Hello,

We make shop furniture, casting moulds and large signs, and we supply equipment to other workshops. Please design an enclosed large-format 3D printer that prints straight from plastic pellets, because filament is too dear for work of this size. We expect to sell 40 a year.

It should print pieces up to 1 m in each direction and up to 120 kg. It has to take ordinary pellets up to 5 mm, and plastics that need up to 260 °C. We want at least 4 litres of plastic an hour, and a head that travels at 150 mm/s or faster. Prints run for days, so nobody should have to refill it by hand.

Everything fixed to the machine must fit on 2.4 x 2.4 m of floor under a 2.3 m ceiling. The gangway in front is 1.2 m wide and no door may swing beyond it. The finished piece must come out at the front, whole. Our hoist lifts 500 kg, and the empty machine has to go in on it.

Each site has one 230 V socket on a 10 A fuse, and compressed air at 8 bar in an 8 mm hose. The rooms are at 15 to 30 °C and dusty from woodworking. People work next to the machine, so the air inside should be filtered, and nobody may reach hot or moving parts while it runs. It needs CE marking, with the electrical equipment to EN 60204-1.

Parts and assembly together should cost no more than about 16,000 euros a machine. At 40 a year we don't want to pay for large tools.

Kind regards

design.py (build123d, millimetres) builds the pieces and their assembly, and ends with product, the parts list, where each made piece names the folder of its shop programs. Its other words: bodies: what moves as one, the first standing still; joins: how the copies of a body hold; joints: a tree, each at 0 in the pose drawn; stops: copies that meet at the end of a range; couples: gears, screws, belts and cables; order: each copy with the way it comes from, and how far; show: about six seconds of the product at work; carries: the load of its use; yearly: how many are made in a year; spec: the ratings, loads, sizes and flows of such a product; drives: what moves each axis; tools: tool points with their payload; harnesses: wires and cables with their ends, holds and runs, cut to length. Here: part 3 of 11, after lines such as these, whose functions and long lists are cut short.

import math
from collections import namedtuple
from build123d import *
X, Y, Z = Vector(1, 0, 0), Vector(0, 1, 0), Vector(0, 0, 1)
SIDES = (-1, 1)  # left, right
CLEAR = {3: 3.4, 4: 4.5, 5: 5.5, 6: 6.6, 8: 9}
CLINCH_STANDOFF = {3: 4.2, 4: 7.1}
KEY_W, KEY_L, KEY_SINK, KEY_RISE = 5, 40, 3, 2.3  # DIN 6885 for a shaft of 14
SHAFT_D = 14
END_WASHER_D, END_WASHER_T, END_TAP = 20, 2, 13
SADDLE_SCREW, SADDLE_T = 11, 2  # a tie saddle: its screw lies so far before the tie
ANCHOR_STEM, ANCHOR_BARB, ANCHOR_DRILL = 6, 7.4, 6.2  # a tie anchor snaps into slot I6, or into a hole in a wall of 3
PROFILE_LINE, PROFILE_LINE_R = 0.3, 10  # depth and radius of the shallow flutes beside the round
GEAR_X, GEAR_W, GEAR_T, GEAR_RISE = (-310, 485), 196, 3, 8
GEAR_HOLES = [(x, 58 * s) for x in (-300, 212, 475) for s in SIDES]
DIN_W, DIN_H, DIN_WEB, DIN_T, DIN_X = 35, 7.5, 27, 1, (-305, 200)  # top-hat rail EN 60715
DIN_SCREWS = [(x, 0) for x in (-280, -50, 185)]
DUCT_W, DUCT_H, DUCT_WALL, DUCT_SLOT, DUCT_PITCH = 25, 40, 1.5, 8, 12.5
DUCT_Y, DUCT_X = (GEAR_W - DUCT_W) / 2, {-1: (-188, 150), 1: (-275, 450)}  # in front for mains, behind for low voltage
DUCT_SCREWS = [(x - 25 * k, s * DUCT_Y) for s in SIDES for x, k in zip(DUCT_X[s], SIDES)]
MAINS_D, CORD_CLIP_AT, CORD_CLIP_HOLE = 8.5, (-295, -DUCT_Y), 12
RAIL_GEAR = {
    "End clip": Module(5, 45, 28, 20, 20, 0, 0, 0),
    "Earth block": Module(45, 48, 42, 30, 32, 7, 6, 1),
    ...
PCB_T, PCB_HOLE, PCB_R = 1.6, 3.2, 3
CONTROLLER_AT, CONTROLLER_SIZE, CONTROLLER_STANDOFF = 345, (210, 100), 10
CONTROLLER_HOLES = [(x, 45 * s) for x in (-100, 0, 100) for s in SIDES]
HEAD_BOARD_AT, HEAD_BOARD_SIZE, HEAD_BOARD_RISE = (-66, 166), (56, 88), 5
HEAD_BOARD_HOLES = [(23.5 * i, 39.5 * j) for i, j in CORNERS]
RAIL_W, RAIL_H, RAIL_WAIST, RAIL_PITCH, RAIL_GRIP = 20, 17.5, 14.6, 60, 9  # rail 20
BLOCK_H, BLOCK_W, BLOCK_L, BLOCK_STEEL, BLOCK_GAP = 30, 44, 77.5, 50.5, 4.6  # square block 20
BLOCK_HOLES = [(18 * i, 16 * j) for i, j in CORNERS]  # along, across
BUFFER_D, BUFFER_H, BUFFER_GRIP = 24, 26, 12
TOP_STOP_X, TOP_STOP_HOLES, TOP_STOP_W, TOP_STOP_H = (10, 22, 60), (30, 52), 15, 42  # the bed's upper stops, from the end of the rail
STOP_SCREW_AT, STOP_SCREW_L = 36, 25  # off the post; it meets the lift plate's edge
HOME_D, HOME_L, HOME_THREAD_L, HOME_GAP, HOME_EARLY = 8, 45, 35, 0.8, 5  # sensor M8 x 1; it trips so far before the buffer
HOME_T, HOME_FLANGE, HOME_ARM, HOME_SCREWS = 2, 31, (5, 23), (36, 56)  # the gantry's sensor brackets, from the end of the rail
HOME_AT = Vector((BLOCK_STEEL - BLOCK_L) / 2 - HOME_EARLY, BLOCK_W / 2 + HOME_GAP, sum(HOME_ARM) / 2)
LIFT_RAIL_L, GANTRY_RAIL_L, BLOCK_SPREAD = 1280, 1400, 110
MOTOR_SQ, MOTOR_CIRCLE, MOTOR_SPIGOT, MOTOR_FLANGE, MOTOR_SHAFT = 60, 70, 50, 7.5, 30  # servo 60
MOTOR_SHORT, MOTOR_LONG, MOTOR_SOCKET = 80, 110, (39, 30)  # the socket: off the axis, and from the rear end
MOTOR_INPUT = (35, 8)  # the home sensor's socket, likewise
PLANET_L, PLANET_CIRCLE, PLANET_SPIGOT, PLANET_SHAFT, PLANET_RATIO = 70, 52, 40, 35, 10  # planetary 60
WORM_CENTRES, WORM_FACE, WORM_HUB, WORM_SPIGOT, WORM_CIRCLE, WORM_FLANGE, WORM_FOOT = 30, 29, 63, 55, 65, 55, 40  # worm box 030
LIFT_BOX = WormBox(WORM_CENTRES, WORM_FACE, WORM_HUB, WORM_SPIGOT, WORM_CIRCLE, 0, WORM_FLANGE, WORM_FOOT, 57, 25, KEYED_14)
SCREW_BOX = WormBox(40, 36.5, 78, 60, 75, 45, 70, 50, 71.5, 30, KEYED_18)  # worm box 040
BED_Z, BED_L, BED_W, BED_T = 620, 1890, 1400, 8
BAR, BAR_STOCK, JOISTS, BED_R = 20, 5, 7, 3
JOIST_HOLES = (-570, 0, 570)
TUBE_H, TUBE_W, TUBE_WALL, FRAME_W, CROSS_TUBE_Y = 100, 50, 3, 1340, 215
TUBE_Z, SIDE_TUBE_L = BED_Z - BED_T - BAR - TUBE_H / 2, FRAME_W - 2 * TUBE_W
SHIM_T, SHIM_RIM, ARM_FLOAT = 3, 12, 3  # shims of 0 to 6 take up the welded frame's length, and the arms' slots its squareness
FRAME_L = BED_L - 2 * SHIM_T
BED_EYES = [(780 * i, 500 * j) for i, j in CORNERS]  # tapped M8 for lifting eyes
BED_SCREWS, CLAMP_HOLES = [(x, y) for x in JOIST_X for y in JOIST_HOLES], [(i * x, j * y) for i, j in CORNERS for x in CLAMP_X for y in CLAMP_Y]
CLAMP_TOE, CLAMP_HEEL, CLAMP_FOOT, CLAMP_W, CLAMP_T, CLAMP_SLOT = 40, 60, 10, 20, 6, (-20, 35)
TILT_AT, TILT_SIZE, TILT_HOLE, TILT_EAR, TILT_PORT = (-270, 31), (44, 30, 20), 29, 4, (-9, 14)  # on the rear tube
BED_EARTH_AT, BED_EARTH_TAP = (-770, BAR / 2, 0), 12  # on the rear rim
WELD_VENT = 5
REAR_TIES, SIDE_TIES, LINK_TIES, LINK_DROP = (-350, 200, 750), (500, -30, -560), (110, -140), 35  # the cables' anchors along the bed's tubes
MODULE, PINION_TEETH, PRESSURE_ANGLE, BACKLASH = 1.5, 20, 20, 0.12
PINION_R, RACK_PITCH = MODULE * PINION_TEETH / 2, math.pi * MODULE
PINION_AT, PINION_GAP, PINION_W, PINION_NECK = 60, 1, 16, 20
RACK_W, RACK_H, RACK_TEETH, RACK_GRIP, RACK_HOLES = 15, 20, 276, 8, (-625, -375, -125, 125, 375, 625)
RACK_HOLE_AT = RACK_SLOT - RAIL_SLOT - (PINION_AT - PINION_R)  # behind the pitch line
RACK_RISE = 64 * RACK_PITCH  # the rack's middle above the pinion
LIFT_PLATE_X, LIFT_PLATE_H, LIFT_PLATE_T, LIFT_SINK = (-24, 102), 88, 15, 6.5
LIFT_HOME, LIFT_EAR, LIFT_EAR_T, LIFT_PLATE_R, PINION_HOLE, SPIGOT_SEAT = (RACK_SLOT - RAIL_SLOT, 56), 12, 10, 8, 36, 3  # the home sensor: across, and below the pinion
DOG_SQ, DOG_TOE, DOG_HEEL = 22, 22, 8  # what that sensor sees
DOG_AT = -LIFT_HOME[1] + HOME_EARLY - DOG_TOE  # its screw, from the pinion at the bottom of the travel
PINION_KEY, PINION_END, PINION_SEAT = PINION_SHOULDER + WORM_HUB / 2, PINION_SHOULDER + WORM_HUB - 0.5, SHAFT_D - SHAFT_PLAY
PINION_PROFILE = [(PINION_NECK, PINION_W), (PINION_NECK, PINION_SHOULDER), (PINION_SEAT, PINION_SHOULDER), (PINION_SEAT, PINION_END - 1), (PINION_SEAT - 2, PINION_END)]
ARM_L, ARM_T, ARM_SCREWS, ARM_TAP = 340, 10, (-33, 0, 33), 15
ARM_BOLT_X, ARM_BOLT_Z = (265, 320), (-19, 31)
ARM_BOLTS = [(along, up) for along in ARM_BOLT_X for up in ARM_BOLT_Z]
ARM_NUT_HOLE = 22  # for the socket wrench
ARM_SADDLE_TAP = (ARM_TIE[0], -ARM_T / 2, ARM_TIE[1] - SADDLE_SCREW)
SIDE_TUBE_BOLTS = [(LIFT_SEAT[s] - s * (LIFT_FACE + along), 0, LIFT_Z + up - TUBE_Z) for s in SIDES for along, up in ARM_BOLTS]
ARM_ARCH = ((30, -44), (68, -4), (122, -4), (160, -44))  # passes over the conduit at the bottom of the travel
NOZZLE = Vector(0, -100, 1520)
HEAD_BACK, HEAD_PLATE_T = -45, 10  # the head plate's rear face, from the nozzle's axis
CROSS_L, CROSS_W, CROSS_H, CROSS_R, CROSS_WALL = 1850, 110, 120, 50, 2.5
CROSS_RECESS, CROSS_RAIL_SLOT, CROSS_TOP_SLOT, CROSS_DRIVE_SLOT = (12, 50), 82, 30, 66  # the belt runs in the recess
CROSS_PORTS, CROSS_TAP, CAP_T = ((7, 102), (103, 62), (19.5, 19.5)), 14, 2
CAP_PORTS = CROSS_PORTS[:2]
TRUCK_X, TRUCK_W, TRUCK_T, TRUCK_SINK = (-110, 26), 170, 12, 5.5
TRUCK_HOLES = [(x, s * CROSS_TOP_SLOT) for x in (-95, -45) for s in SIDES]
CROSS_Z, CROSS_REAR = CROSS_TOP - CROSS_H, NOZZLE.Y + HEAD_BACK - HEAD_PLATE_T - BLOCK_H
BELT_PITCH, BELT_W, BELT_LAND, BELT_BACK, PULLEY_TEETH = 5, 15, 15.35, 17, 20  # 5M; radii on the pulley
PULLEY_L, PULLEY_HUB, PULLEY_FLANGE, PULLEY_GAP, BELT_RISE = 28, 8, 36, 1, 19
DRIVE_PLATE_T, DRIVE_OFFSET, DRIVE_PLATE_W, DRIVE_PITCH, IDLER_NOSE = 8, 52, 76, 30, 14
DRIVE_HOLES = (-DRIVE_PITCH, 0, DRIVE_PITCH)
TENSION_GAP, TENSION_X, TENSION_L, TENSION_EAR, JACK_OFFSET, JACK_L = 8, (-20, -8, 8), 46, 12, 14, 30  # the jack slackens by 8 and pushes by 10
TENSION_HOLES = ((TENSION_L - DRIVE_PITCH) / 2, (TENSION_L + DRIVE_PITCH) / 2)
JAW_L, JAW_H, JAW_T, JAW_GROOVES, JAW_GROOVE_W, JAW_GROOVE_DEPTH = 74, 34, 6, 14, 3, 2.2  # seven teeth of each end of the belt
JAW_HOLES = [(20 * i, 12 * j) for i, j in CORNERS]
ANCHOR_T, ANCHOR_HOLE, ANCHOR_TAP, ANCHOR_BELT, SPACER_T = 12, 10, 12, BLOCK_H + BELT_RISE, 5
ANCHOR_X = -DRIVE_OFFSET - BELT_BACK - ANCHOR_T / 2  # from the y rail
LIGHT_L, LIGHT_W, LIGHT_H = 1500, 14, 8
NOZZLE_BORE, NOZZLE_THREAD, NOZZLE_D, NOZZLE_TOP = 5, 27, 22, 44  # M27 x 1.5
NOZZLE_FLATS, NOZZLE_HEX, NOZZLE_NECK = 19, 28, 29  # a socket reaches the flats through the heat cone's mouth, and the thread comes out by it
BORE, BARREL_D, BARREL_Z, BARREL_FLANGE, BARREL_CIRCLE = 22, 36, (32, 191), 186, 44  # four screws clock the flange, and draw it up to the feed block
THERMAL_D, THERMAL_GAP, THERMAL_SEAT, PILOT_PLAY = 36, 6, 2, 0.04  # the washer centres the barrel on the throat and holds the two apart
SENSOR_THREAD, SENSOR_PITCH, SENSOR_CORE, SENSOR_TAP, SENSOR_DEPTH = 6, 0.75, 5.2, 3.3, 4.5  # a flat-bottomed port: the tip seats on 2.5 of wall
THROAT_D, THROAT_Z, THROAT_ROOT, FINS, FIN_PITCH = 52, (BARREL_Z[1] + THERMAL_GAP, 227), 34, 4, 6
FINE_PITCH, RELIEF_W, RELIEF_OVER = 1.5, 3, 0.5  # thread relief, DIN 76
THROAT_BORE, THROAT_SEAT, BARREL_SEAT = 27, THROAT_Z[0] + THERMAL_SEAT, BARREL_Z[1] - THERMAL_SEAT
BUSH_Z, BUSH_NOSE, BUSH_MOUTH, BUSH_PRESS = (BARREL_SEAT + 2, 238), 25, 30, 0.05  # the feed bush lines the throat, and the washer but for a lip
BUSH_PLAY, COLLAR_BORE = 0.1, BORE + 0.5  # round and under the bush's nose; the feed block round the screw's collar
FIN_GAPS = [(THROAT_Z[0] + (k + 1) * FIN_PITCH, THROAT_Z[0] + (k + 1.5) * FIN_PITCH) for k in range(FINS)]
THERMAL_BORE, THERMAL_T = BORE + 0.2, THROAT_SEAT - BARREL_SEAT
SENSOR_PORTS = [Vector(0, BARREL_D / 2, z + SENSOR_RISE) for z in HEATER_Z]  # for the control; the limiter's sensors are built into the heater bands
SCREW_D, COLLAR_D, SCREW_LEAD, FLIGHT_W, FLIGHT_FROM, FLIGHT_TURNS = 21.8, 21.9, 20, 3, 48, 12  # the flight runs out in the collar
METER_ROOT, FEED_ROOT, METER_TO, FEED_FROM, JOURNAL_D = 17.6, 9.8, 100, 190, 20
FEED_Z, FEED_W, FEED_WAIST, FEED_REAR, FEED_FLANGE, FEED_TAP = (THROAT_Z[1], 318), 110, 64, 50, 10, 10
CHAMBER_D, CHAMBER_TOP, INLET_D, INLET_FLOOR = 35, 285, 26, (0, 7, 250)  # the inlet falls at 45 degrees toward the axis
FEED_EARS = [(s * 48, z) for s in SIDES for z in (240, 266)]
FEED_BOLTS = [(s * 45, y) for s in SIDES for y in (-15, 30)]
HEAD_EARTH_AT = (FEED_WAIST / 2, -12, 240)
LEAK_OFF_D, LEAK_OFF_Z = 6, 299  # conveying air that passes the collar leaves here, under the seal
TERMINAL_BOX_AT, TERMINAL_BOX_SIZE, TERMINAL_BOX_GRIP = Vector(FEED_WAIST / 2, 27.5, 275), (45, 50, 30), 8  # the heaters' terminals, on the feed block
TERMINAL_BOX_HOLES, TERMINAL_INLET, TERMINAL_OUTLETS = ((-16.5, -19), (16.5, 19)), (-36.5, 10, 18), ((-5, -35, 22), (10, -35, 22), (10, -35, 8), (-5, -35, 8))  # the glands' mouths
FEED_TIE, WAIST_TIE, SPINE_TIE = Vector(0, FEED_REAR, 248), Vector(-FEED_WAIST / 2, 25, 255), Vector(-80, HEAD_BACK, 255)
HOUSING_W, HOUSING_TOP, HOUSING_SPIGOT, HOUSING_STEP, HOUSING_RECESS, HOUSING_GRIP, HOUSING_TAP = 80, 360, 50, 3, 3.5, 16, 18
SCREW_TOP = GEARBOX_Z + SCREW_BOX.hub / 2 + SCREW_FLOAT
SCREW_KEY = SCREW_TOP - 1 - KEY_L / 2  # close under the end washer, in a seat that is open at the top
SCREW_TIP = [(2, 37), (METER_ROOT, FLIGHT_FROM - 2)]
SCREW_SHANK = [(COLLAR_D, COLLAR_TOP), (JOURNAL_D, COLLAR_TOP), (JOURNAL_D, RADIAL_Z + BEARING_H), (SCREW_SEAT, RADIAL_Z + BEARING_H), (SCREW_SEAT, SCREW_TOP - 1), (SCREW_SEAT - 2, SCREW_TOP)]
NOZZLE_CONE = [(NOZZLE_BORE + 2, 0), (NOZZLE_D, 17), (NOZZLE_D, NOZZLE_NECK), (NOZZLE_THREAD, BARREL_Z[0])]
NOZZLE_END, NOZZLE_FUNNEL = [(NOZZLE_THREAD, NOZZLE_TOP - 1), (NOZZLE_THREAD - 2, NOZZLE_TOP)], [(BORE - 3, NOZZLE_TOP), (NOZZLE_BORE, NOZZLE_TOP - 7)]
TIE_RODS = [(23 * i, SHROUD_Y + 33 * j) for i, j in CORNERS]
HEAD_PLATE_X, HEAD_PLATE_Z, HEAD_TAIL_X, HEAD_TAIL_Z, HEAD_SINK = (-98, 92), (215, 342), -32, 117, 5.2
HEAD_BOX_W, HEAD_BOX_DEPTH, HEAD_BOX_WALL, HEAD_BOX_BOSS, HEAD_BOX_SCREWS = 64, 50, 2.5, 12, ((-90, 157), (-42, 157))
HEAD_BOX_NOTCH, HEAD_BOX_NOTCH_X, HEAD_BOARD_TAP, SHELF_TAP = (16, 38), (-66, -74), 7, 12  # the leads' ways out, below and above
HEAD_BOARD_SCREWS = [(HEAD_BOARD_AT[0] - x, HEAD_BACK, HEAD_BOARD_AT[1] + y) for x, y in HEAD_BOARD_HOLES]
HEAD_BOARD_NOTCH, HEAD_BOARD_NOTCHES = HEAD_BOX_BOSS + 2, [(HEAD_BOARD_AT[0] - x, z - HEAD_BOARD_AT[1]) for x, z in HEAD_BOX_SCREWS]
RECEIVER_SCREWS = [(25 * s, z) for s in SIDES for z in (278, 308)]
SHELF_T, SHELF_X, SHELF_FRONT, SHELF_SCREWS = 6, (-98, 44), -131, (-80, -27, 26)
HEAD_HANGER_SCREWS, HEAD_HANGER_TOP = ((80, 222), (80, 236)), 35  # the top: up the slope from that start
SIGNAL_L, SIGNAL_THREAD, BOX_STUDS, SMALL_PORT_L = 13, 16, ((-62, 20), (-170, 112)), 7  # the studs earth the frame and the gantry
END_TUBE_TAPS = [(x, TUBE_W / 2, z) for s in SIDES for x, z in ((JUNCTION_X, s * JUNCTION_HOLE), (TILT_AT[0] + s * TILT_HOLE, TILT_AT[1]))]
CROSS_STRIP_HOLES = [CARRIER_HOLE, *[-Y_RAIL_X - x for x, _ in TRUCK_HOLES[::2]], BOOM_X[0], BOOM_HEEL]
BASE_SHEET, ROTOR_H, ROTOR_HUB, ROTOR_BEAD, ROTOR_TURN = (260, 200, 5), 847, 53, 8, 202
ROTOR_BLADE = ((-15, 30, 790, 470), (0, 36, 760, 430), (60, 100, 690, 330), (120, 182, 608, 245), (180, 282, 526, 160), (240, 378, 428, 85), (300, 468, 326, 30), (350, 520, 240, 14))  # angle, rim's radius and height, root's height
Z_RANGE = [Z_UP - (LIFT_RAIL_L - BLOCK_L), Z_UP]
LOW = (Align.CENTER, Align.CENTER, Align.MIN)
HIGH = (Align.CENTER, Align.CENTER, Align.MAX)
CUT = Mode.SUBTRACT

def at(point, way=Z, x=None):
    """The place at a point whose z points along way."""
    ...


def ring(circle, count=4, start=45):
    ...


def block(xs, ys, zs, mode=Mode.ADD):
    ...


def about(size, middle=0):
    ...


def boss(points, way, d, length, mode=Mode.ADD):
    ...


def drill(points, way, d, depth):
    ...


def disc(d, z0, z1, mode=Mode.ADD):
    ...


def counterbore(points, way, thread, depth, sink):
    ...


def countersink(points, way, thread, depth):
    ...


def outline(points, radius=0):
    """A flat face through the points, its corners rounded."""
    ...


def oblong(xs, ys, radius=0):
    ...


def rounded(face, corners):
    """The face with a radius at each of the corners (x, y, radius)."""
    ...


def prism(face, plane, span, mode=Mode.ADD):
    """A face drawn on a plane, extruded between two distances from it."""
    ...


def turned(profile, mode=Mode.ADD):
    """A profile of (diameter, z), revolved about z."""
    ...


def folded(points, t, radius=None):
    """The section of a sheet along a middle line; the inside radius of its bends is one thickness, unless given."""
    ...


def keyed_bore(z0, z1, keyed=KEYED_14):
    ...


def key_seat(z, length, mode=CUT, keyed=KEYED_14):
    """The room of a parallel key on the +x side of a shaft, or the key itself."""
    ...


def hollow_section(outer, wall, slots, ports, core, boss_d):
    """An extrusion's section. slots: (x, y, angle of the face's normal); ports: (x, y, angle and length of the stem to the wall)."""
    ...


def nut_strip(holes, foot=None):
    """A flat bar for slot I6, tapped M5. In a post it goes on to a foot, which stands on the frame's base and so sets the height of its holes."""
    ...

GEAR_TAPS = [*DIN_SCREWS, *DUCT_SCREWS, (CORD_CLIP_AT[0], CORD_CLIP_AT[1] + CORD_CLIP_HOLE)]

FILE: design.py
def make_gear_plate():
    with BuildPart() as plate:
        prism(oblong(GEAR_X, about(GEAR_W), 5), Plane.XY, (-GEAR_T, 0))
        drill([(x, y, 0) for x, y in GEAR_HOLES], -Z, CLEAR[4], GEAR_T)
        drill([(x, y, 0) for x, y in GEAR_TAPS], -Z, 4, GEAR_T)
        drill([(CONTROLLER_AT + x, y, 0) for x, y in CONTROLLER_HOLES], -Z, CLINCH_STANDOFF[3], GEAR_T)
    return plate.part


def make_din_rail():
    with BuildPart() as rail:
        block(DIN_X, about(DIN_WEB), (0, DIN_H))
        block(DIN_X, about(DIN_W), (DIN_H - DIN_T, DIN_H))
        block(DIN_X, about(DIN_WEB - 2 * DIN_T), (DIN_T, DIN_H), CUT)
        drill([(x, y, 0) for x, y in DIN_SCREWS], Z, CLEAR[4], DIN_T)
    return rail.part


def terminals(name, side, tier=0):
    """The mouths of one row of a rail device's terminals."""
    m = RAIL_GEAR[name]
    return [Vector((k - (m.poles - 1) / 2) * m.pitch, side * (m.height, m.nose)[tier] / 2, (m.shoulder, m.depth)[tier] - 10) for k in range(m.poles)]


def make_rail_device(name):  # z = 0 on the rail's face; push-in terminals
    m = RAIL_GEAR[name]
    mouth = min(0.7 * m.pitch, 5)
    with BuildPart() as device:
        block(about(m.width), about(m.height), (2 - DIN_H, m.shoulder))
        block(about(m.width), about(m.nose), (0, m.depth))
        block(about(m.width), about(DIN_W), (-DIN_T, 0), CUT)
        block(about(m.width), about(DIN_W - 3), (-DIN_H, 0), CUT)
        for tier in range(m.tiers):
            for s in SIDES:
                with Locations(*terminals(name, s, tier)):
                    Box(mouth, 16, mouth, mode=CUT)
        if name == "Heater breaker":
            block(about(m.width - 8), (2, 10), (m.depth, m.depth + 9))  # toggle
    return device.part


def make_duct(side):
    xs, inner = DUCT_X[side], DUCT_W - 2 * DUCT_WALL
    with BuildPart() as duct:
        block(xs, about(DUCT_W), (0, DUCT_H))
        block(xs, about(inner), (DUCT_WALL, DUCT_H - DUCT_WALL), CUT)
        block(xs, about(inner - 4), (DUCT_WALL, DUCT_H), CUT)
        with Locations((sum(xs) / 2, 0, DUCT_SLOT)):
            with GridLocations(DUCT_PITCH, 1, round((xs[1] - xs[0]) / DUCT_PITCH) - 1, 1):
                Box(DUCT_SLOT, DUCT_W, DUCT_H, align=LOW, mode=CUT)
        drill([(x, 0, 0) for x, y in DUCT_SCREWS if y * side > 0], Z, CLEAR[4], DUCT_WALL)
    return duct.part


def make_cord_clip():  # the cord runs along x
    middle = (-5, 0, MAINS_D / 2 + 1.2)
    with BuildPart() as clip:
        boss([middle], X, MAINS_D + 2.4, 10)
        block(about(10), (0, CORD_CLIP_HOLE + 5), (0, 2.4))
        drill([middle], X, MAINS_D, 10)
        drill([(0, CORD_CLIP_HOLE, 0)], Z, CLEAR[4], 2.4)
    return clip.part


def controller_outline():
    return oblong(*[about(side) for side in CONTROLLER_SIZE], PCB_R)


def make_controller_board():
    with BuildPart() as board:
        extrude(controller_outline(), amount=PCB_T)
        drill([(x, y, 0) for x, y in CONTROLLER_HOLES], Z, PCB_HOLE, PCB_T)
    return board.part


def head_board_outline():
    """Notched round the two bosses of the head box."""
    with BuildSketch() as shape:
        add(oblong(*[about(side) for side in HEAD_BOARD_SIZE], PCB_R))
        for x, y in HEAD_BOARD_NOTCHES:
            SlotCenterPoint((2 * x, y), (x, y), HEAD_BOARD_NOTCH, mode=CUT)
    return shape.face()


def make_head_board():
    with BuildPart() as board:
        prism(head_board_outline(), Plane.XY, (0, PCB_T))
        drill([(x, y, 0) for x, y in HEAD_BOARD_HOLES], Z, PCB_HOLE, PCB_T)
    return board.part


# ======== Guides, motors and gearboxes ========
def rail_holes(length):
    count = int(length // RAIL_PITCH)
    return [(k - (count - 1) / 2) * RAIL_PITCH for k in range(count)]


def buffer_holes(length):
    return about(length + BUFFER_D)


def rail_section(play=0):
    w, n, h = RAIL_W / 2 + play, RAIL_WAIST / 2 + play, RAIL_H
    half = [(w, 0), (w, 0.45 * h), (n, 0.58 * h), (n, 0.68 * h), (w, 0.8 * h), (w, 0.95 * h + play), (w - 0.05 * h, h + play)]
    return outline(half + [(-y, z) for y, z in half[::-1]])


def make_rail(length):
    with BuildPart() as rail:
        prism(rail_section(), Plane.YZ, about(length))
        with Locations(*[(x, 0, RAIL_H) for x in rail_holes(length)]):
            CounterBoreHole(3, 4.75, RAIL_H - RAIL_GRIP, RAIL_H)
    return rail.part


def make_rail_block():
    with BuildPart() as carriage:
        block(about(BLOCK_STEEL), about(BLOCK_W), (BLOCK_GAP, BLOCK_H))
        block(about(BLOCK_L), about(BLOCK_W - 1.5), (BLOCK_GAP, BLOCK_H - 1.5))  # end caps and wipers
        nipple = Vector((BLOCK_STEEL + BLOCK_L) / 4, -BLOCK_W / 2 - 3, 23)  # angled, for grease
        block(about(7, nipple.X), (nipple.Y - 3.5, 0), about(7, nipple.Z))
        boss([nipple], X, 4, 11)
        boss([nipple + X * 8], X, 6.5, 4)
        prism(rail_section(0.05), Plane.YZ, about(BLOCK_L), CUT)
        drill([(x, y, BLOCK_H) for x, y in BLOCK_HOLES], -Z, 5, 8.5)
    return carriage.part


def make_buffer():
    with BuildPart() as buffer:
        disc(BUFFER_D, 0, BUFFER_H)
        counterbore([(0, 0, BUFFER_H)], -Z, 5, BUFFER_H, BUFFER_H - BUFFER_GRIP)
    return buffer.part


def top_stop_outline():
    low, knee, high = TOP_STOP_X
    return rounded(outline([(low, 0), (high, 0), (high, BUFFER_GRIP), (knee, BUFFER_GRIP), (knee, TOP_STOP_H), (low, TOP_STOP_H)]), [(knee, BUFFER_GRIP, 3)])


def make_top_stop():  # z = 0 on the post, x upward from the end of the rail; its screw is set with the levelled bed one least layer under the hot nozzle
    with BuildPart() as stop:
        prism(top_stop_outline(), Plane.XZ, about(TOP_STOP_W))
        drill([(x, 0, 0) for x in TOP_STOP_HOLES], Z, CLEAR[5], BUFFER_GRIP)
        drill([(TOP_STOP_X[0], 0, STOP_SCREW_AT)], X, 6, TOP_STOP_X[1] - TOP_STOP_X[0])
    return stop.part


LIFT_STRIP_HOLES = [buffer_holes(LIFT_RAIL_L)[0], *rail_holes(LIFT_RAIL_L), *[LIFT_RAIL_L / 2 + x for x in TOP_STOP_HOLES]]
GANTRY_STRIP_HOLES = [*rail_holes(GANTRY_RAIL_L), *buffer_holes(GANTRY_RAIL_L), *[GANTRY_RAIL_L / 2 + x for x in HOME_SCREWS]]
RACK_STRIP_HOLES = [Z_RANGE[0] + DOG_AT - RACK_RISE, *RACK_HOLES]


def make_lift_nut_strip():
    with BuildPart() as strip:
        nut_strip(LIFT_STRIP_HOLES)
    return strip.part


def make_gantry_nut_strip():
    with BuildPart() as strip:
        nut_strip(GANTRY_STRIP_HOLES)
    return strip.part


def make_rack_nut_strip():
    with BuildPart() as strip:
        nut_strip(RACK_STRIP_HOLES)
    return strip.part


def make_home_sensor():  # its face on z = 0
    with BuildPart() as sensor:
        turned([(0, 0), (HOME_D, 0), (HOME_D, HOME_THREAD_L), (HOME_D - 1.4, HOME_THREAD_L), (HOME_D - 1.4, HOME_L), (0, HOME_L)])
    return sensor.part


def make_y_home_bracket():  # the origin is the end of the rail's foot; the arm reaches past the buffer, and its sensor sees the block's steel side
    foot, half = (HOME_SCREWS[0] - 10, HOME_SCREWS[1] + 10), HOME_T / 2
    arm = oblong((HOME_AT.X - 10, foot[0]), HOME_ARM)
    with BuildPart() as bracket:
        prism(folded([(-9, half), (HOME_FLANGE + half, half), (HOME_FLANGE + half, HOME_ARM[1])], HOME_T), Plane.YZ, foot)
        prism(rounded(arm, [(HOME_AT.X - 10, z, 4) for z in HOME_ARM]), Plane.XZ, (-HOME_FLANGE - HOME_T, -HOME_FLANGE))
        drill([(x, 0, 0) for x in HOME_SCREWS], Z, CLEAR[5], HOME_T)
        drill([HOME_AT], Y, HOME_D + 0.5, HOME_L)
    return bracket.part


def make_x_home_bracket():
    with BuildPart() as bracket:
        add(make_y_home_bracket())
        mirror(about=Plane.YZ, mode=Mode.REPLACE)
    return bracket.part


def make_home_dog():  # z = 0 on the post, x upward
    with BuildPart() as dog:
        block((-DOG_HEEL, DOG_TOE), about(DOG_SQ), (0, DOG_SQ))
        disc(CLEAR[5], 0, DOG_SQ, CUT)
    return dog.part


def motor_flange():
    return oblong(about(MOTOR_SQ), about(MOTOR_SQ), 4)


def make_motor_case(length):  # the flange's face on z = 0, the sockets toward +x
    with BuildPart() as case:
        prism(motor_flange(), Plane.XY, (17 - length, 0))
        prism(oblong(about(MOTOR_SQ - 4), about(MOTOR_SQ - 4), 4), Plane.XY, (-length, 17 - length))  # encoder cover
        drill([(x, y, -MOTOR_FLANGE) for x, y in ring(MOTOR_CIRCLE + 2)], -Z, 12, length)
        drill([(x, y, 0) for x, y in ring(MOTOR_CIRCLE)], -Z, CLEAR[5], MOTOR_FLANGE)
        disc(MOTOR_SPIGOT, 0, 3)
        block((0, MOTOR_SOCKET[0]), about(22), about(22, MOTOR_SOCKET[1] - length))
        boss([(0, 0, MOTOR_INPUT[1] - length)], X, 8, MOTOR_INPUT[0])
        disc(SHAFT_D + 0.1, -50, 3, CUT)
    return case.part


def make_motor_shaft():
    with BuildPart() as shaft:
        disc(SHAFT_D, -49.9, MOTOR_SHAFT)
        key_seat(MOTOR_SHAFT - 12, 20, Mode.ADD)
    return shaft.part


def make_planetary_case():  # the output face on z = 0
    with BuildPart() as case:
        disc(MOTOR_SQ - 1, -PLANET_L, 0)
        prism(motor_flange(), Plane.XY, (-PLANET_L, 22 - PLANET_L))
        disc(PLANET_SPIGOT, 0, 3)
        disc(MOTOR_SPIGOT, -PLANET_L, 4 - PLANET_L, CUT)
        disc(26.1, -PLANET_L, 33 - PLANET_L, CUT)
        disc(SHAFT_D + 0.1, -PLANET_L, 3, CUT)
        drill([(x, y, 0) for x, y in ring(PLANET_CIRCLE)], -Z, 5, 10)
        drill([(x, y, -PLANET_L) for x, y in ring(MOTOR_CIRCLE)], Z, 5, 10)
    return case.part


def make_planetary_shaft():
    with BuildPart() as shaft:
        disc(SHAFT_D, 33.5 - PLANET_L, PLANET_SHAFT)
        key_seat(PLANET_SHAFT - 13, 22, Mode.ADD)
    return shaft.part


def make_planetary_hub():
    with BuildPart() as hub:
        disc(26, 5 - PLANET_L, 32.9 - PLANET_L)
        keyed_bore(-PLANET_L, MOTOR_SHAFT + 0.5 - PLANET_L)
    return hub.part


def worm_input(box):
    """Where the motor sits on a worm box whose output runs along z."""
    return at((box.flange, box.centres, 0), -X, Z)


WORM_HOLES, SCREW_BOX_HOLES = (ring(box.circle, start=box.clock) for box in (LIFT_BOX, SCREW_BOX))  # worm boxes 030 and 040: four M6


def make_worm_case(box):
    seat = worm_input(box)
    with BuildPart() as case:
        prism(oblong(about(2 * box.foot), (-box.foot, box.top), 14), Plane.XY, about(box.foot))
        disc(2 * box.foot - 4, *about(2 * box.face))
        disc(box.spigot, *about(box.hub))
        boss([seat.position], -X, box.foot + 6, box.flange + box.foot + 2)
        prism(motor_flange(), Plane(seat), (0, 10))
        drill([seat.position], -X, MOTOR_SPIGOT, 4)
        drill([seat.position], -X, 22.1, box.flange + 33)
        drill([(box.flange, box.centres + y, z) for y, z in ring(MOTOR_CIRCLE)], -X, 5, 10)
        disc(box.sleeve + 0.1, *about(box.hub), CUT)
        disc(2 * box.centres - 20, *about(16.1), CUT)
        for s in SIDES:
            drill([(x, y, s * box.face) for x, y in ring(box.circle, start=box.clock)], Z * -s, 6, 10)
    return case.part


def make_worm_wheel(box):  # on its hollow shaft; teeth left off
    with BuildPart() as wheel:
        disc(box.sleeve, *about(box.hub))
        disc(2 * box.centres - 23, *about(16))
        keyed_bore(*about(box.hub), box.bore)
    return wheel.part


def make_worm(box):  # along the motor's axis, from its flange; thread left off
    with BuildPart() as worm:
        disc(22, 5, box.flange + 32.9)
        keyed_bore(0, MOTOR_SHAFT + 0.5)
    return worm.part


# ======== Bed and lifts ========
def make_bed_plate():
    with BuildPart() as plate:
        prism(oblong(about(BED_L), about(BED_W), BED_R), Plane.XY, (-BED_T, 0))
        countersink([(x, y, 0) for x, y in BED_SCREWS], -Z, 6, BED_T)
        drill([(x, y, 0) for x, y in CLAMP_HOLES], -Z, 6, BED_T)
        drill([(x, y, 0) for x, y in BED_EYES], -Z, 8, BED_T)
    return plate.part


def make_bed_rim():
    with BuildPart() as rim:
        Box(BED_L, BAR, BAR)
        drill([BED_EARTH_AT], -Y, 5, BED_EARTH_TAP)
    return rim.part


def make_bed_joist():
    with BuildPart() as joist:
        Box(BAR, BED_W - 2 * BAR, BAR)
        drill([(0, y, BAR / 2) for y in JOIST_HOLES], -Z, 6, BAR)
    return joist.part


END_TUBE_ANCHORS, LINK_ANCHORS = [(x, TUBE_W / 2, 0) for x in REAR_TIES], [(x, TUBE_W / 2, LINK_DROP) for x in LINK_TIES]
SIDE_TUBE_ANCHORS = {s: [(x, 0, s * TUBE_H / 2) for x in SIDE_TIES] for s in SIDES}  # in both narrow walls, so that one tube serves both hands


def bed_tube(length):
    Box(length, TUBE_W, TUBE_H)
    Box(length, TUBE_W - 2 * TUBE_WALL, TUBE_H - 2 * TUBE_WALL, mode=CUT)


def make_bed_end_tube():
    with BuildPart() as tube:
        bed_tube(FRAME_L)
        drill(END_TUBE_TAPS, -Y, 4, TUBE_WALL)
        drill(END_TUBE_ANCHORS, -Y, ANCHOR_DRILL, TUBE_WALL)
    return tube.part


def make_bed_cross_tube():
    with BuildPart() as tube:
        bed_tube(FRAME_L - 2 * TUBE_W)
        drill([(0, 0, -TUBE_H / 2)], Z, WELD_VENT, TUBE_WALL)
    return tube.part


def make_bed_side_tube():  # its x runs toward the rear, its y inward
    with BuildPart() as tube:
        bed_tube(SIDE_TUBE_L)
        drill(SIDE_TUBE_BOLTS, -Y, CLEAR[8], TUBE_W)
        drill(SIDE_TUBE_BOLTS, Y, ARM_NUT_HOLE, TUBE_W)
        drill(LINK_ANCHORS, -Y, ANCHOR_DRILL, TUBE_WALL)
        for s, mouths in SIDE_TUBE_ANCHORS.items():
            drill(mouths, Z * -s, ANCHOR_DRILL, TUBE_WALL)
    return tube.part


def make_part_clamp():  # the heel stands on the bed, the toe on the base sheet
    top = BASE_SHEET[2] + CLAMP_T
    with BuildPart() as clamp:
        block((-CLAMP_TOE, CLAMP_HEEL), about(CLAMP_W), (BASE_SHEET[2], top))
        block((CLAMP_HEEL - CLAMP_FOOT, CLAMP_HEEL), about(CLAMP_W), (0, top))
        with BuildSketch():
            SlotCenterPoint((sum(CLAMP_SLOT) / 2, 0), (CLAMP_SLOT[1], 0), CLEAR[6])
        extrude(amount=top, mode=CUT)
    return clamp.part

def make_tilt_sensor():  # its socket toward -x
    length, width, height = TILT_SIZE
    with BuildPart() as sensor:
        prism(oblong(about(length), about(width), 3), Plane.XY, (0, height))
        prism(oblong(about(2 * TILT_HOLE + 12), about(width), 3), Plane.XY, (0, TILT_EAR))
        boss([(-length / 2, *TILT_PORT)], -X, 8, SMALL_PORT_L)
        drill([(s * TILT_HOLE, 0, 0) for s in SIDES], Z, CLEAR[4], TILT_EAR)
    return sensor.part


def lift_plate_outline():
    """An ear for the home sensor on each edge, so that one plate serves both hands."""
    (left, right), edge, (x, y) = LIFT_PLATE_X, LIFT_PLATE_H / 2, LIFT_HOME
    half = [(right, edge), (x + 2 * LIFT_EAR, edge), (x + LIFT_EAR, y + LIFT_EAR), (x - LIFT_EAR, y + LIFT_EAR), (x - 2 * LIFT_EAR, edge), (left, edge)]
    return outline(half + [(a, -b) for a, b in half[::-1]], LIFT_PLATE_R)


def make_lift_plate():  # z = 0 on the rail block, x toward the pinion
    with BuildPart() as plate:
        prism(lift_plate_outline(), Plane.XY, (0, LIFT_PLATE_T))
        for s in SIDES:  # the ears pass under the motor
            block(LIFT_PLATE_X, (s * LIFT_PLATE_H / 2, s * LIFT_PLATE_H), (LIFT_EAR_T, LIFT_PLATE_T), CUT)
        drill([(LIFT_HOME[0], s * LIFT_HOME[1], 0) for s in SIDES], Z, HOME_D, LIFT_EAR_T)
        drill([(PINION_AT, 0, LIFT_PLATE_T)], -Z, WORM_SPIGOT, SPIGOT_SEAT)  # worm box 030 spigot
        drill([(PINION_AT, 0, 0)], Z, PINION_HOLE, LIFT_PLATE_T)
        counterbore([(across, along, LIFT_PLATE_T) for along, across in BLOCK_HOLES], -Z, 5, LIFT_PLATE_T, LIFT_SINK)
        counterbore([(PINION_AT + x, y, 0) for x, y in WORM_HOLES] + [(-ARM_T / 2, y, 0) for y in ARM_SCREWS], Z, 6, LIFT_PLATE_T, LIFT_SINK)
    return plate.part


def lift_arm_outline(stock=0):
    low, high = about(LIFT_PLATE_H)
    corners = (*ARM_ARCH, (ARM_L, low), (ARM_L, high))
    with BuildSketch() as side:
        add(rounded(outline([(-stock, low), *corners, (-stock, high)]), [(x, z, 10) for x, z in corners]))
        with Locations(*ARM_BOLTS):
            SlotCenterToCenter(2 * ARM_FLOAT, CLEAR[8], mode=CUT)
    return side.face()


def make_lift_arm():  # x runs from the lift plate to the bed
    with BuildPart() as arm:
        prism(lift_arm_outline(), Plane.XZ, about(ARM_T))
        drill([(0, 0, z) for z in ARM_SCREWS], X, 6, ARM_TAP)
        drill([ARM_SADDLE_TAP], Y, 4, ARM_T)
    return arm.part


def make_arm_shim():  # x as the arm's, y upward
    with BuildPart() as shim:
        prism(oblong(*[(low - SHIM_RIM, high + SHIM_RIM) for low, high in (ARM_BOLT_X, ARM_BOLT_Z)], 3), Plane.XY, about(SHIM_T))
        drill([(along, up, -SHIM_T / 2) for along, up in ARM_BOLTS], Z, CLEAR[8], SHIM_T)
    return shim.part


def gear_outline():
    """Involute teeth, one of them on the x axis."""
    pressure = math.radians(PRESSURE_ANGLE)
    base, root, tip = PINION_R * math.cos(pressure), PINION_R - 1.25 * MODULE, PINION_R + MODULE

    def flank(tooth, side, r):
        roll = math.acos(min(base / r, 1))
        half = (RACK_PITCH / 2 - BACKLASH) / (2 * PINION_R) + math.tan(pressure) - pressure - math.tan(roll) + roll
        a = 2 * math.pi * tooth / PINION_TEETH + side * half
        return Vector(r * math.cos(a), r * math.sin(a))

    radii, edges = [base + (tip - base) * (k / 5) ** 2 for k in range(6)], []
    for k in range(PINION_TEETH):
        edges += [Edge.make_line(flank(k, -1, root), flank(k, -1, base)), Edge.make_spline([flank(k, -1, r) for r in radii]),
                  Edge.make_three_point_arc(flank(k, -1, tip), flank(k, 0, tip), flank(k, 1, tip)),
                  Edge.make_spline([flank(k, 1, r) for r in radii[::-1]]), Edge.make_line(flank(k, 1, base), flank(k, 1, root)),
                  Edge.make_three_point_arc(flank(k, 1, root), flank(k + 0.5, 0, root), flank(k + 1, -1, root))]
    return Face(Wire(edges))


def make_pinion_shaft():
    with BuildPart() as shaft:
        prism(gear_outline(), Plane.XY, (0, PINION_W))
        turned([(0, PINION_W), *PINION_PROFILE, (0, PINION_END)])
        key_seat(PINION_KEY, KEY_L)
        disc(5, PINION_END - END_TAP, PINION_END, CUT)
    return shaft.part


def make_rack():  # along y, the pitch line on x = 0, the teeth toward +x
    half, lean = RACK_TEETH * RACK_PITCH / 2, math.tan(math.radians(PRESSURE_ANGLE))
    tooth = [(h, s * (RACK_PITCH / 4 - h * lean)) for h, s in ((-1.25 * MODULE, -1), (MODULE, -1), (MODULE, 1), (-1.25 * MODULE, 1))]
    teeth = [(h, (k + 0.5) * RACK_PITCH - half + y) for k in range(RACK_TEETH) for h, y in tooth]
    with BuildPart() as rack:
        prism(outline([(MODULE - RACK_H, -half), (-1.25 * MODULE, -half), *teeth, (-1.25 * MODULE, half), (MODULE - RACK_H, half)]), Plane.XY, (0, RACK_W))
        counterbore([(RACK_HOLE_AT, y, RACK_W) for y in RACK_HOLES], -Z, 5, RACK_W, RACK_W - RACK_GRIP)
    return rack.part


def make_base_sheet():  # of the work's own plastic; laid and clamped before the nozzle is heated
    with BuildPart() as sheet:
        prism(oblong(about(BASE_SHEET[0]), about(BASE_SHEET[1]), 30), Plane.XY, (0, BASE_SHEET[2]))
    return sheet.part


def make_printed_rotor():
    rows = [[p + (q - p) * k / 3 for p, q in zip(a, b)] for a, b in zip(ROTOR_BLADE[1:], ROTOR_BLADE[2:]) for k in range(3)]
    sections = []
    for angle, rim_r, rim_z, root_z in (ROTOR_BLADE[0], *rows, ROTOR_BLADE[-1]):
        root, rim = Vector(ROTOR_HUB / 2 - ROTOR_BEAD, 0, root_z), Vector(rim_r, 0, rim_z)
        across = Y.cross(rim - root).normalized() * (ROTOR_BEAD / 2)
        sections.append(Wire.make_polygon([p.rotate(Axis.Z, angle) for p in (root - across, rim - across, rim + across, root + across)]))
    blade = Solid.make_loft(sections)
    with BuildPart() as rotor:
        disc(ROTOR_HUB, BASE_SHEET[2], ROTOR_H)
        for k in range(3):
            add(blade.rotate(Axis.Z, ROTOR_TURN + 120 * k))
    return rotor.part


# ======== Gantry ========
def cross_outline():
    step, high = CROSS_W - CROSS_RECESS[0], CROSS_RECESS[1]
    return rounded(outline([(0, 0), (step, 0), (step, high), (CROSS_W, high), (CROSS_W, CROSS_H), (0, CROSS_H)]), [(0, 0, CROSS_R)])


def cross_section():
    slots = [(CROSS_W, CROSS_RAIL_SLOT, 0), (CROSS_DRIVE_SLOT, 0, 270), *[(CROSS_W / 2 + s * CROSS_TOP_SLOT, CROSS_H, 90) for s in SIDES]]
    ports = [(u, v, angle, 6) for (u, v), angle in zip(CROSS_PORTS, (180, 0, 225))]
    with BuildSketch() as section:
        add(hollow_section(cross_outline(), CROSS_WALL, slots, ports, 4.2, 10))
        outside = PROFILE_LINE - PROFILE_LINE_R
        with Locations((outside, CROSS_R + 3), (CROSS_R + 3, outside)):
            Circle(PROFILE_LINE_R, mode=CUT)
    return section.sketch


def make_cross_beam():
    with BuildPart() as beam:
        extrude(cross_section(), amount=CROSS_L / 2, both=True)
        for s in SIDES:
            drill([(u, v, s * CROSS_L / 2) for u, v in CAP_PORTS], Z * -s, 5, CROSS_TAP)
    return beam.part


def make_cross_nut_strip():  # x from the machine's middle; it takes the screws of carrier, truck and boom
    with BuildPart() as strip:
        nut_strip(CROSS_STRIP_HOLES)
    return strip.part


def make_beam_cap():
    with BuildPart() as cap:
        prism(cross_outline(), Plane.XY, about(CAP_T))
        drill([(u, v, -CAP_T / 2) for u, v in CAP_PORTS], Z, CLEAR[5], CAP_T)
    return cap.part


PAIR_HOLES = [(middle + along, across) for middle in about(BLOCK_SPREAD) for along, across in BLOCK_HOLES]  # of two blocks on one rail
TRUCK_SCREWS = [(across, along, 0) for along, across in PAIR_HOLES] + [(ANCHOR_X, s * ANCHOR_HOLE, 0) for s in SIDES]


def truck_outline():
    return oblong(TRUCK_X, about(TRUCK_W), 8)


def make_truck_plate():  # z = 0 on the cross beam, the origin under the rail, x outward
    with BuildPart() as plate:
        prism(truck_outline(), Plane.XY, (0, TRUCK_T))
        counterbore(TRUCK_SCREWS, Z, 5, TRUCK_T, TRUCK_SINK)
        drill([(x, y, 0) for x, y in TRUCK_HOLES], Z, CLEAR[5], TRUCK_T)
    return plate.part


def make_belt_anchor():  # stands on a truck plate; x along the belt
    with BuildPart() as anchor:
        block(about(JAW_L), about(ANCHOR_T), (0, ANCHOR_BELT + JAW_H / 2))
        drill([(x, -ANCHOR_T / 2, ANCHOR_BELT + z) for x, z in JAW_HOLES], Y, CLEAR[4], ANCHOR_T)
        drill([(s * ANCHOR_HOLE, 0, 0) for s in SIDES], Z, 5, ANCHOR_TAP)
    return anchor.part


def make_belt_spacer():
    with BuildPart() as spacer:
        Box(JAW_L, JAW_H, SPACER_T, align=LOW)
        drill([(x, y, 0) for x, y in JAW_HOLES], Z, CLEAR[4], SPACER_T)
    return spacer.part


def make_belt_jaw():  # its grooves take the teeth of both ends of a belt
    with BuildPart() as jaw:
        Box(JAW_L, JAW_H, JAW_T, align=HIGH)
        with BuildSketch():
            with GridLocations(BELT_PITCH, 1, JAW_GROOVES, 1):
                SlotCenterToCenter(BELT_W, JAW_GROOVE_W, rotation=90)
        extrude(amount=-JAW_GROOVE_DEPTH, mode=CUT)
        drill([(x, y, 0) for x, y in JAW_HOLES], -Z, 4, JAW_T)
    return jaw.part


def drive_plate_outline():
    return oblong((-32, DRIVE_OFFSET + 12), about(DRIVE_PLATE_W), 5)


def idler_plate_outline():
    half = [(-IDLER_NOSE, IDLER_NOSE), (DRIVE_OFFSET - 12, DRIVE_PLATE_W / 2), (DRIVE_OFFSET + 12, DRIVE_PLATE_W / 2)]
    return outline(half + [(x, -y) for x, y in half[::-1]], 5)


def make_drive_plate():  # hangs under a slot that lies toward +x; the origin is on the pulley's axis
    with BuildPart() as plate:
        prism(drive_plate_outline(), Plane.XY, (-DRIVE_PLATE_T, 0))
        disc(PLANET_SPIGOT, -DRIVE_PLATE_T, 0, CUT)  # planetary 60 mount
        countersink([(x, y, 0) for x, y in ring(PLANET_CIRCLE)], -Z, 5, DRIVE_PLATE_T)
        drill([(DRIVE_OFFSET, y, 0) for y in DRIVE_HOLES], -Z, CLEAR[5], DRIVE_PLATE_T)
    return plate.part


def make_idler_plate():
    with BuildPart() as plate:
        prism(idler_plate_outline(), Plane.XY, (-DRIVE_PLATE_T, 0))
        disc(8, -DRIVE_PLATE_T, 0, CUT)
        drill([(DRIVE_OFFSET, y, 0) for y in DRIVE_HOLES], -Z, CLEAR[5], DRIVE_PLATE_T)
    return plate.part


def make_drive_nut_strip():
    with BuildPart() as strip:
        nut_strip(DRIVE_HOLES)
    return strip.part


def tension_outline():
    ear, near, far = TENSION_X
    return outline([(ear, 0), (far, 0), (far, TENSION_L), (near, TENSION_L), (near, TENSION_EAR), (ear, TENSION_EAR)], 2)


def make_tension_block():  # y along the slot; the jack screw in its ear pushes a drive plate toward -y
    with BuildPart() as jack:
        prism(tension_outline(), Plane.XY, about(DRIVE_PLATE_T))
        drill([(0, y, -DRIVE_PLATE_T / 2) for y in TENSION_HOLES], Z, CLEAR[5], DRIVE_PLATE_T)
        drill([(-JACK_OFFSET, 0, 0)], Y, 4, TENSION_EAR)
    return jack.part


def belt_wheel():
    low, high = PULLEY_HUB + 1.5, PULLEY_L - 1.5
    turned([(0, PULLEY_HUB), (PULLEY_FLANGE, PULLEY_HUB), (PULLEY_FLANGE, low), (2 * BELT_LAND, low), (2 * BELT_LAND, high), (PULLEY_FLANGE, high), (PULLEY_FLANGE, PULLEY_L), (0, PULLEY_L)])
    drill([(x, y, low) for x, y in ring(2 * BELT_LAND - 1, PULLEY_TEETH)], Z, 3.2, high - low)


def make_pulley():
    with BuildPart() as pulley:
        belt_wheel()
        disc(26, 0, PULLEY_HUB)
        keyed_bore(0, PULLEY_L)
        drill([(0, 0, PULLEY_HUB / 2)], -X, 4, 13)
    return pulley.part


def make_idler():
    with BuildPart() as idler:
        belt_wheel()
        turned([(0, 0), (13.1, 0), (13.1, 11), (19.1, 11), (19.1, 25), (13.1, 25), (13.1, PULLEY_L), (0, PULLEY_L)], CUT)
    return idler.part


def make_idler_hub():  # the inner rings of the idler's two bearings on their sleeve
    with BuildPart() as hub:
        turned([(8.2, -PULLEY_GAP), (13, -PULLEY_GAP), (13, 11.05), (19, 11.05), (19, 24.95), (13, 24.95), (13, PULLEY_L + 1), (8.2, PULLEY_L + 1)])
    return hub.part


def make_belt(span):  # its back only, without teeth, and closed through the jaw
    with BuildPart() as belt:
        with BuildSketch():
            SlotCenterToCenter(span, 2 * BELT_BACK)
            SlotCenterToCenter(span, 2 * BELT_LAND, mode=CUT)
        extrude(amount=BELT_W / 2, both=True)
    return belt.part


def make_light_strip():
    with BuildPart() as strip:
        Box(LIGHT_L, LIGHT_W, LIGHT_H, align=LOW)
        fillet(strip.edges().filter_by(Axis.X).group_by(Axis.Z)[-1], 4)
    return strip.part


# ======== Head: its pieces have the nozzle's tip as their origin ========
X_RAIL_RISE, X_BELT_RISE = CROSS_Z + CROSS_RAIL_SLOT - NOZZLE.Z, CROSS_Z + BELT_RISE - NOZZLE.Z


def head_plate_outline():
    (left, right), (low, high) = HEAD_PLATE_X, HEAD_PLATE_Z
    return outline([(left, HEAD_TAIL_Z), (HEAD_TAIL_X, HEAD_TAIL_Z), (HEAD_TAIL_X, low), (right, low), (right, high), (left, high)], 6)


def on_head_plate(points, rise=0):
    return [(x, HEAD_BACK, z + rise) for x, z in points]


SHELF_TAPS = [(x, HEAD_BACK - HEAD_PLATE_T / 2, HEAD_PLATE_Z[1]) for x in SHELF_SCREWS]
HEAD_PLATE_TAPS = [*HEAD_HANGER_SCREWS, (SPINE_TIE.X, SPINE_TIE.Z - SADDLE_SCREW)]


def make_head_plate():
    with BuildPart() as plate:
        prism(head_plate_outline(), Plane.XZ, (-HEAD_BACK, HEAD_PLATE_T - HEAD_BACK))
        counterbore(on_head_plate(PAIR_HOLES, X_RAIL_RISE), -Y, 5, HEAD_PLATE_T, HEAD_SINK)
        counterbore(on_head_plate(JAW_HOLES, X_BELT_RISE), -Y, 4, HEAD_PLATE_T, HEAD_SINK)
        drill(on_head_plate(FEED_EARS), -Y, 6, HEAD_PLATE_T)
        drill(on_head_plate(HEAD_BOX_SCREWS), -Y, CLEAR[4], HEAD_PLATE_T)
        drill(on_head_plate(HEAD_PLATE_TAPS), -Y, 4, HEAD_PLATE_T)
        drill(HEAD_BOARD_SCREWS, -Y, 3, HEAD_BOARD_TAP)
        drill(SHELF_TAPS, -Z, 4, SHELF_TAP)
    return plate.part


def groove(ds, zs):
    turned([(ds[0], zs[0]), (ds[1], zs[0]), (ds[1], zs[1]), (ds[0], zs[1])], CUT)


def female_relief(d, floor):
    return (d - FINE_PITCH, d + RELIEF_OVER), (floor - RELIEF_W, floor)


def nozzle_hexagon():
    return outline(ring(NOZZLE_FLATS / math.cos(math.pi / 6), 6, 0))


def make_nozzle():  # seals with its top face on the barrel's shoulder
    with BuildPart() as nozzle:
        turned([(NOZZLE_BORE, 0), *NOZZLE_CONE, *NOZZLE_END, *NOZZLE_FUNNEL])
        with BuildSketch():
            Circle(NOZZLE_D)
            add(nozzle_hexagon(), mode=CUT)
        extrude(amount=NOZZLE_HEX, mode=CUT)
    return nozzle.part


def make_barrel():
    low, high = BARREL_Z
    with BuildPart() as barrel:
        turned([(NOZZLE_THREAD, low), (BARREL_D - 2, low), (BARREL_D, low + 1), (BARREL_D, BARREL_FLANGE), (THROAT_D, BARREL_FLANGE), (THROAT_D, high),
                (THERMAL_D, high), (THERMAL_D, BARREL_SEAT), (BORE, BARREL_SEAT), (BORE, NOZZLE_TOP), (NOZZLE_THREAD, NOZZLE_TOP)])
        groove(*female_relief(NOZZLE_THREAD, NOZZLE_TOP))
        drill([(x, y, high) for x, y in ring(BARREL_CIRCLE)], -Z, CLEAR[4], high - BARREL_FLANGE)
        drill(SENSOR_PORTS, -Y, SENSOR_CORE, SENSOR_DEPTH)
        drill(SENSOR_PORTS, -Y, SENSOR_THREAD, SENSOR_TAP)
    return barrel.part


THERMAL_RECESS, THERMAL_LIP = BUSH_NOSE + BUSH_PLAY, BUSH_Z[0] - BUSH_PLAY - BARREL_SEAT


def make_thermal_washer():
    with BuildPart() as washer:
        disc(THERMAL_D - PILOT_PLAY, 0, THERMAL_T)
        disc(THERMAL_BORE, 0, THERMAL_T, CUT)
        disc(THERMAL_RECESS, THERMAL_LIP, THERMAL_T, CUT)
    return washer.part


BUSH_FUNNEL = [(BUSH_MOUTH, BUSH_Z[1]), (THERMAL_BORE, FEED_Z[0] - 3)]
BUSH_SEAT, BUSH_HEAD = THROAT_BORE + BUSH_PRESS, CHAMBER_D - PILOT_PLAY
BUSH_PROFILE = [(BUSH_NOSE, BUSH_Z[0]), (BUSH_NOSE, THROAT_SEAT), (BUSH_SEAT, THROAT_SEAT + 2), (BUSH_SEAT, FEED_Z[0]), (BUSH_HEAD, FEED_Z[0]), (BUSH_HEAD, BUSH_Z[1] - 1), (CHAMBER_D - 2, BUSH_Z[1])]


def make_feed_bush():  # pressed into the throat up to its head, which centres both in the feed block
    with BuildPart() as bush:
        turned([*BUSH_PROFILE, *BUSH_FUNNEL, (THERMAL_BORE, BUSH_Z[0])])
    return bush.part


def make_throat():
    low = THROAT_Z[0]
    with BuildPart() as throat:
        turned([(THERMAL_D, low), (THROAT_D, low), (THROAT_D, FEED_Z[0]), (THROAT_BORE, FEED_Z[0]), (THROAT_BORE, THROAT_SEAT), (THERMAL_D, THROAT_SEAT)])
        for gap in FIN_GAPS:
            groove((THROAT_D, THROAT_ROOT), gap)
        drill([(x, y, low) for x, y in ring(BARREL_CIRCLE)], Z, CLEAR[4], FEED_Z[0] - low)
    return throat.part


def make_extruder_screw():  # right-handed; deep feed, tapering compression and shallow metering zones
    section = Plane.XZ * oblong((FEED_ROOT / 2 - 1, SCREW_D / 2), about(FLIGHT_W))
    turn = Solid.sweep(section, Wire([Edge.make_helix(SCREW_LEAD, SCREW_LEAD, SCREW_D / 2)]), is_frenet=True).rotate(Axis.Z, 90)
    with BuildPart() as screw:
        turned([(0, SCREW_TIP[0][1]), *SCREW_TIP, (METER_ROOT, METER_TO), (FEED_ROOT, FEED_FROM), (FEED_ROOT, CHAMBER_TOP - 12), (COLLAR_D, CHAMBER_TOP), *SCREW_SHANK, (0, SCREW_TOP)])
        for k in range(FLIGHT_TURNS):
            add(Pos(0, 0, FLIGHT_FROM + k * SCREW_LEAD) * turn)
        key_seat(SCREW_KEY + KEY_W, KEY_L + 2 * KEY_W, keyed=SCREW_BOX.bore)  # the screw slides down off its key
        disc(5, SCREW_TOP - END_TAP, SCREW_TOP, CUT)
    return screw.part


def feed_waist_outline():
    """The feed block under its top flange: a waist, with two ears in front."""
    ears = HEAD_BACK + FEED_FLANGE
    half = [(FEED_W / 2, HEAD_BACK), (FEED_W / 2, ears), (FEED_WAIST / 2, ears), (FEED_WAIST / 2, FEED_REAR)]
    return rounded(outline(half + [(-x, y) for x, y in half[::-1]]), [(s * FEED_WAIST / 2, ears, 10.5) for s in SIDES])


FEED_TAPS = [(x, y, FEED_Z[0]) for x, y in (*TIE_RODS, *ring(BARREL_CIRCLE))]
FEED_SIDE_TAPS = [([*[(x, FEED_REAR, z) for x, z in RECEIVER_SCREWS], FEED_TIE + X * SADDLE_SCREW], -Y), ([WAIST_TIE - Z * SADDLE_SCREW], X),
                  ([TERMINAL_BOX_AT + (0, y, z) for y, z in TERMINAL_BOX_HOLES], -X)]  # mouths, and the way in


def make_feed_block():
    low, high = FEED_Z
    with BuildPart() as feed:
        prism(feed_waist_outline(), Plane.XY, FEED_Z)
        block(about(FEED_W), (HEAD_BACK, FEED_REAR), (high - FEED_FLANGE, high))
        disc(CHAMBER_D, low, CHAMBER_TOP, CUT)
        disc(COLLAR_BORE, low, high, CUT)
        disc(HOUSING_SPIGOT, high - HOUSING_RECESS, high, CUT)
        drill([INLET_FLOOR], Y + Z, INLET_D, 80)
        drill(on_head_plate(FEED_EARS), Y, CLEAR[6], FEED_FLANGE)
        drill([(x, y, high) for x, y in FEED_BOLTS], -Z, CLEAR[6], FEED_FLANGE)
        drill(FEED_TAPS, Z, 4, FEED_TAP)
        for mouths, way in FEED_SIDE_TAPS:
            drill(mouths, way, 4, FEED_TAP)
        drill([(-FEED_WAIST / 2, 0, LEAK_OFF_Z)], X, LEAK_OFF_D, FEED_WAIST)
        drill([HEAD_EARTH_AT], -X, 5, FEED_TAP)
    return feed.part


def housing_outline():
    return oblong(about(FEED_W), about(HOUSING_W), 6)
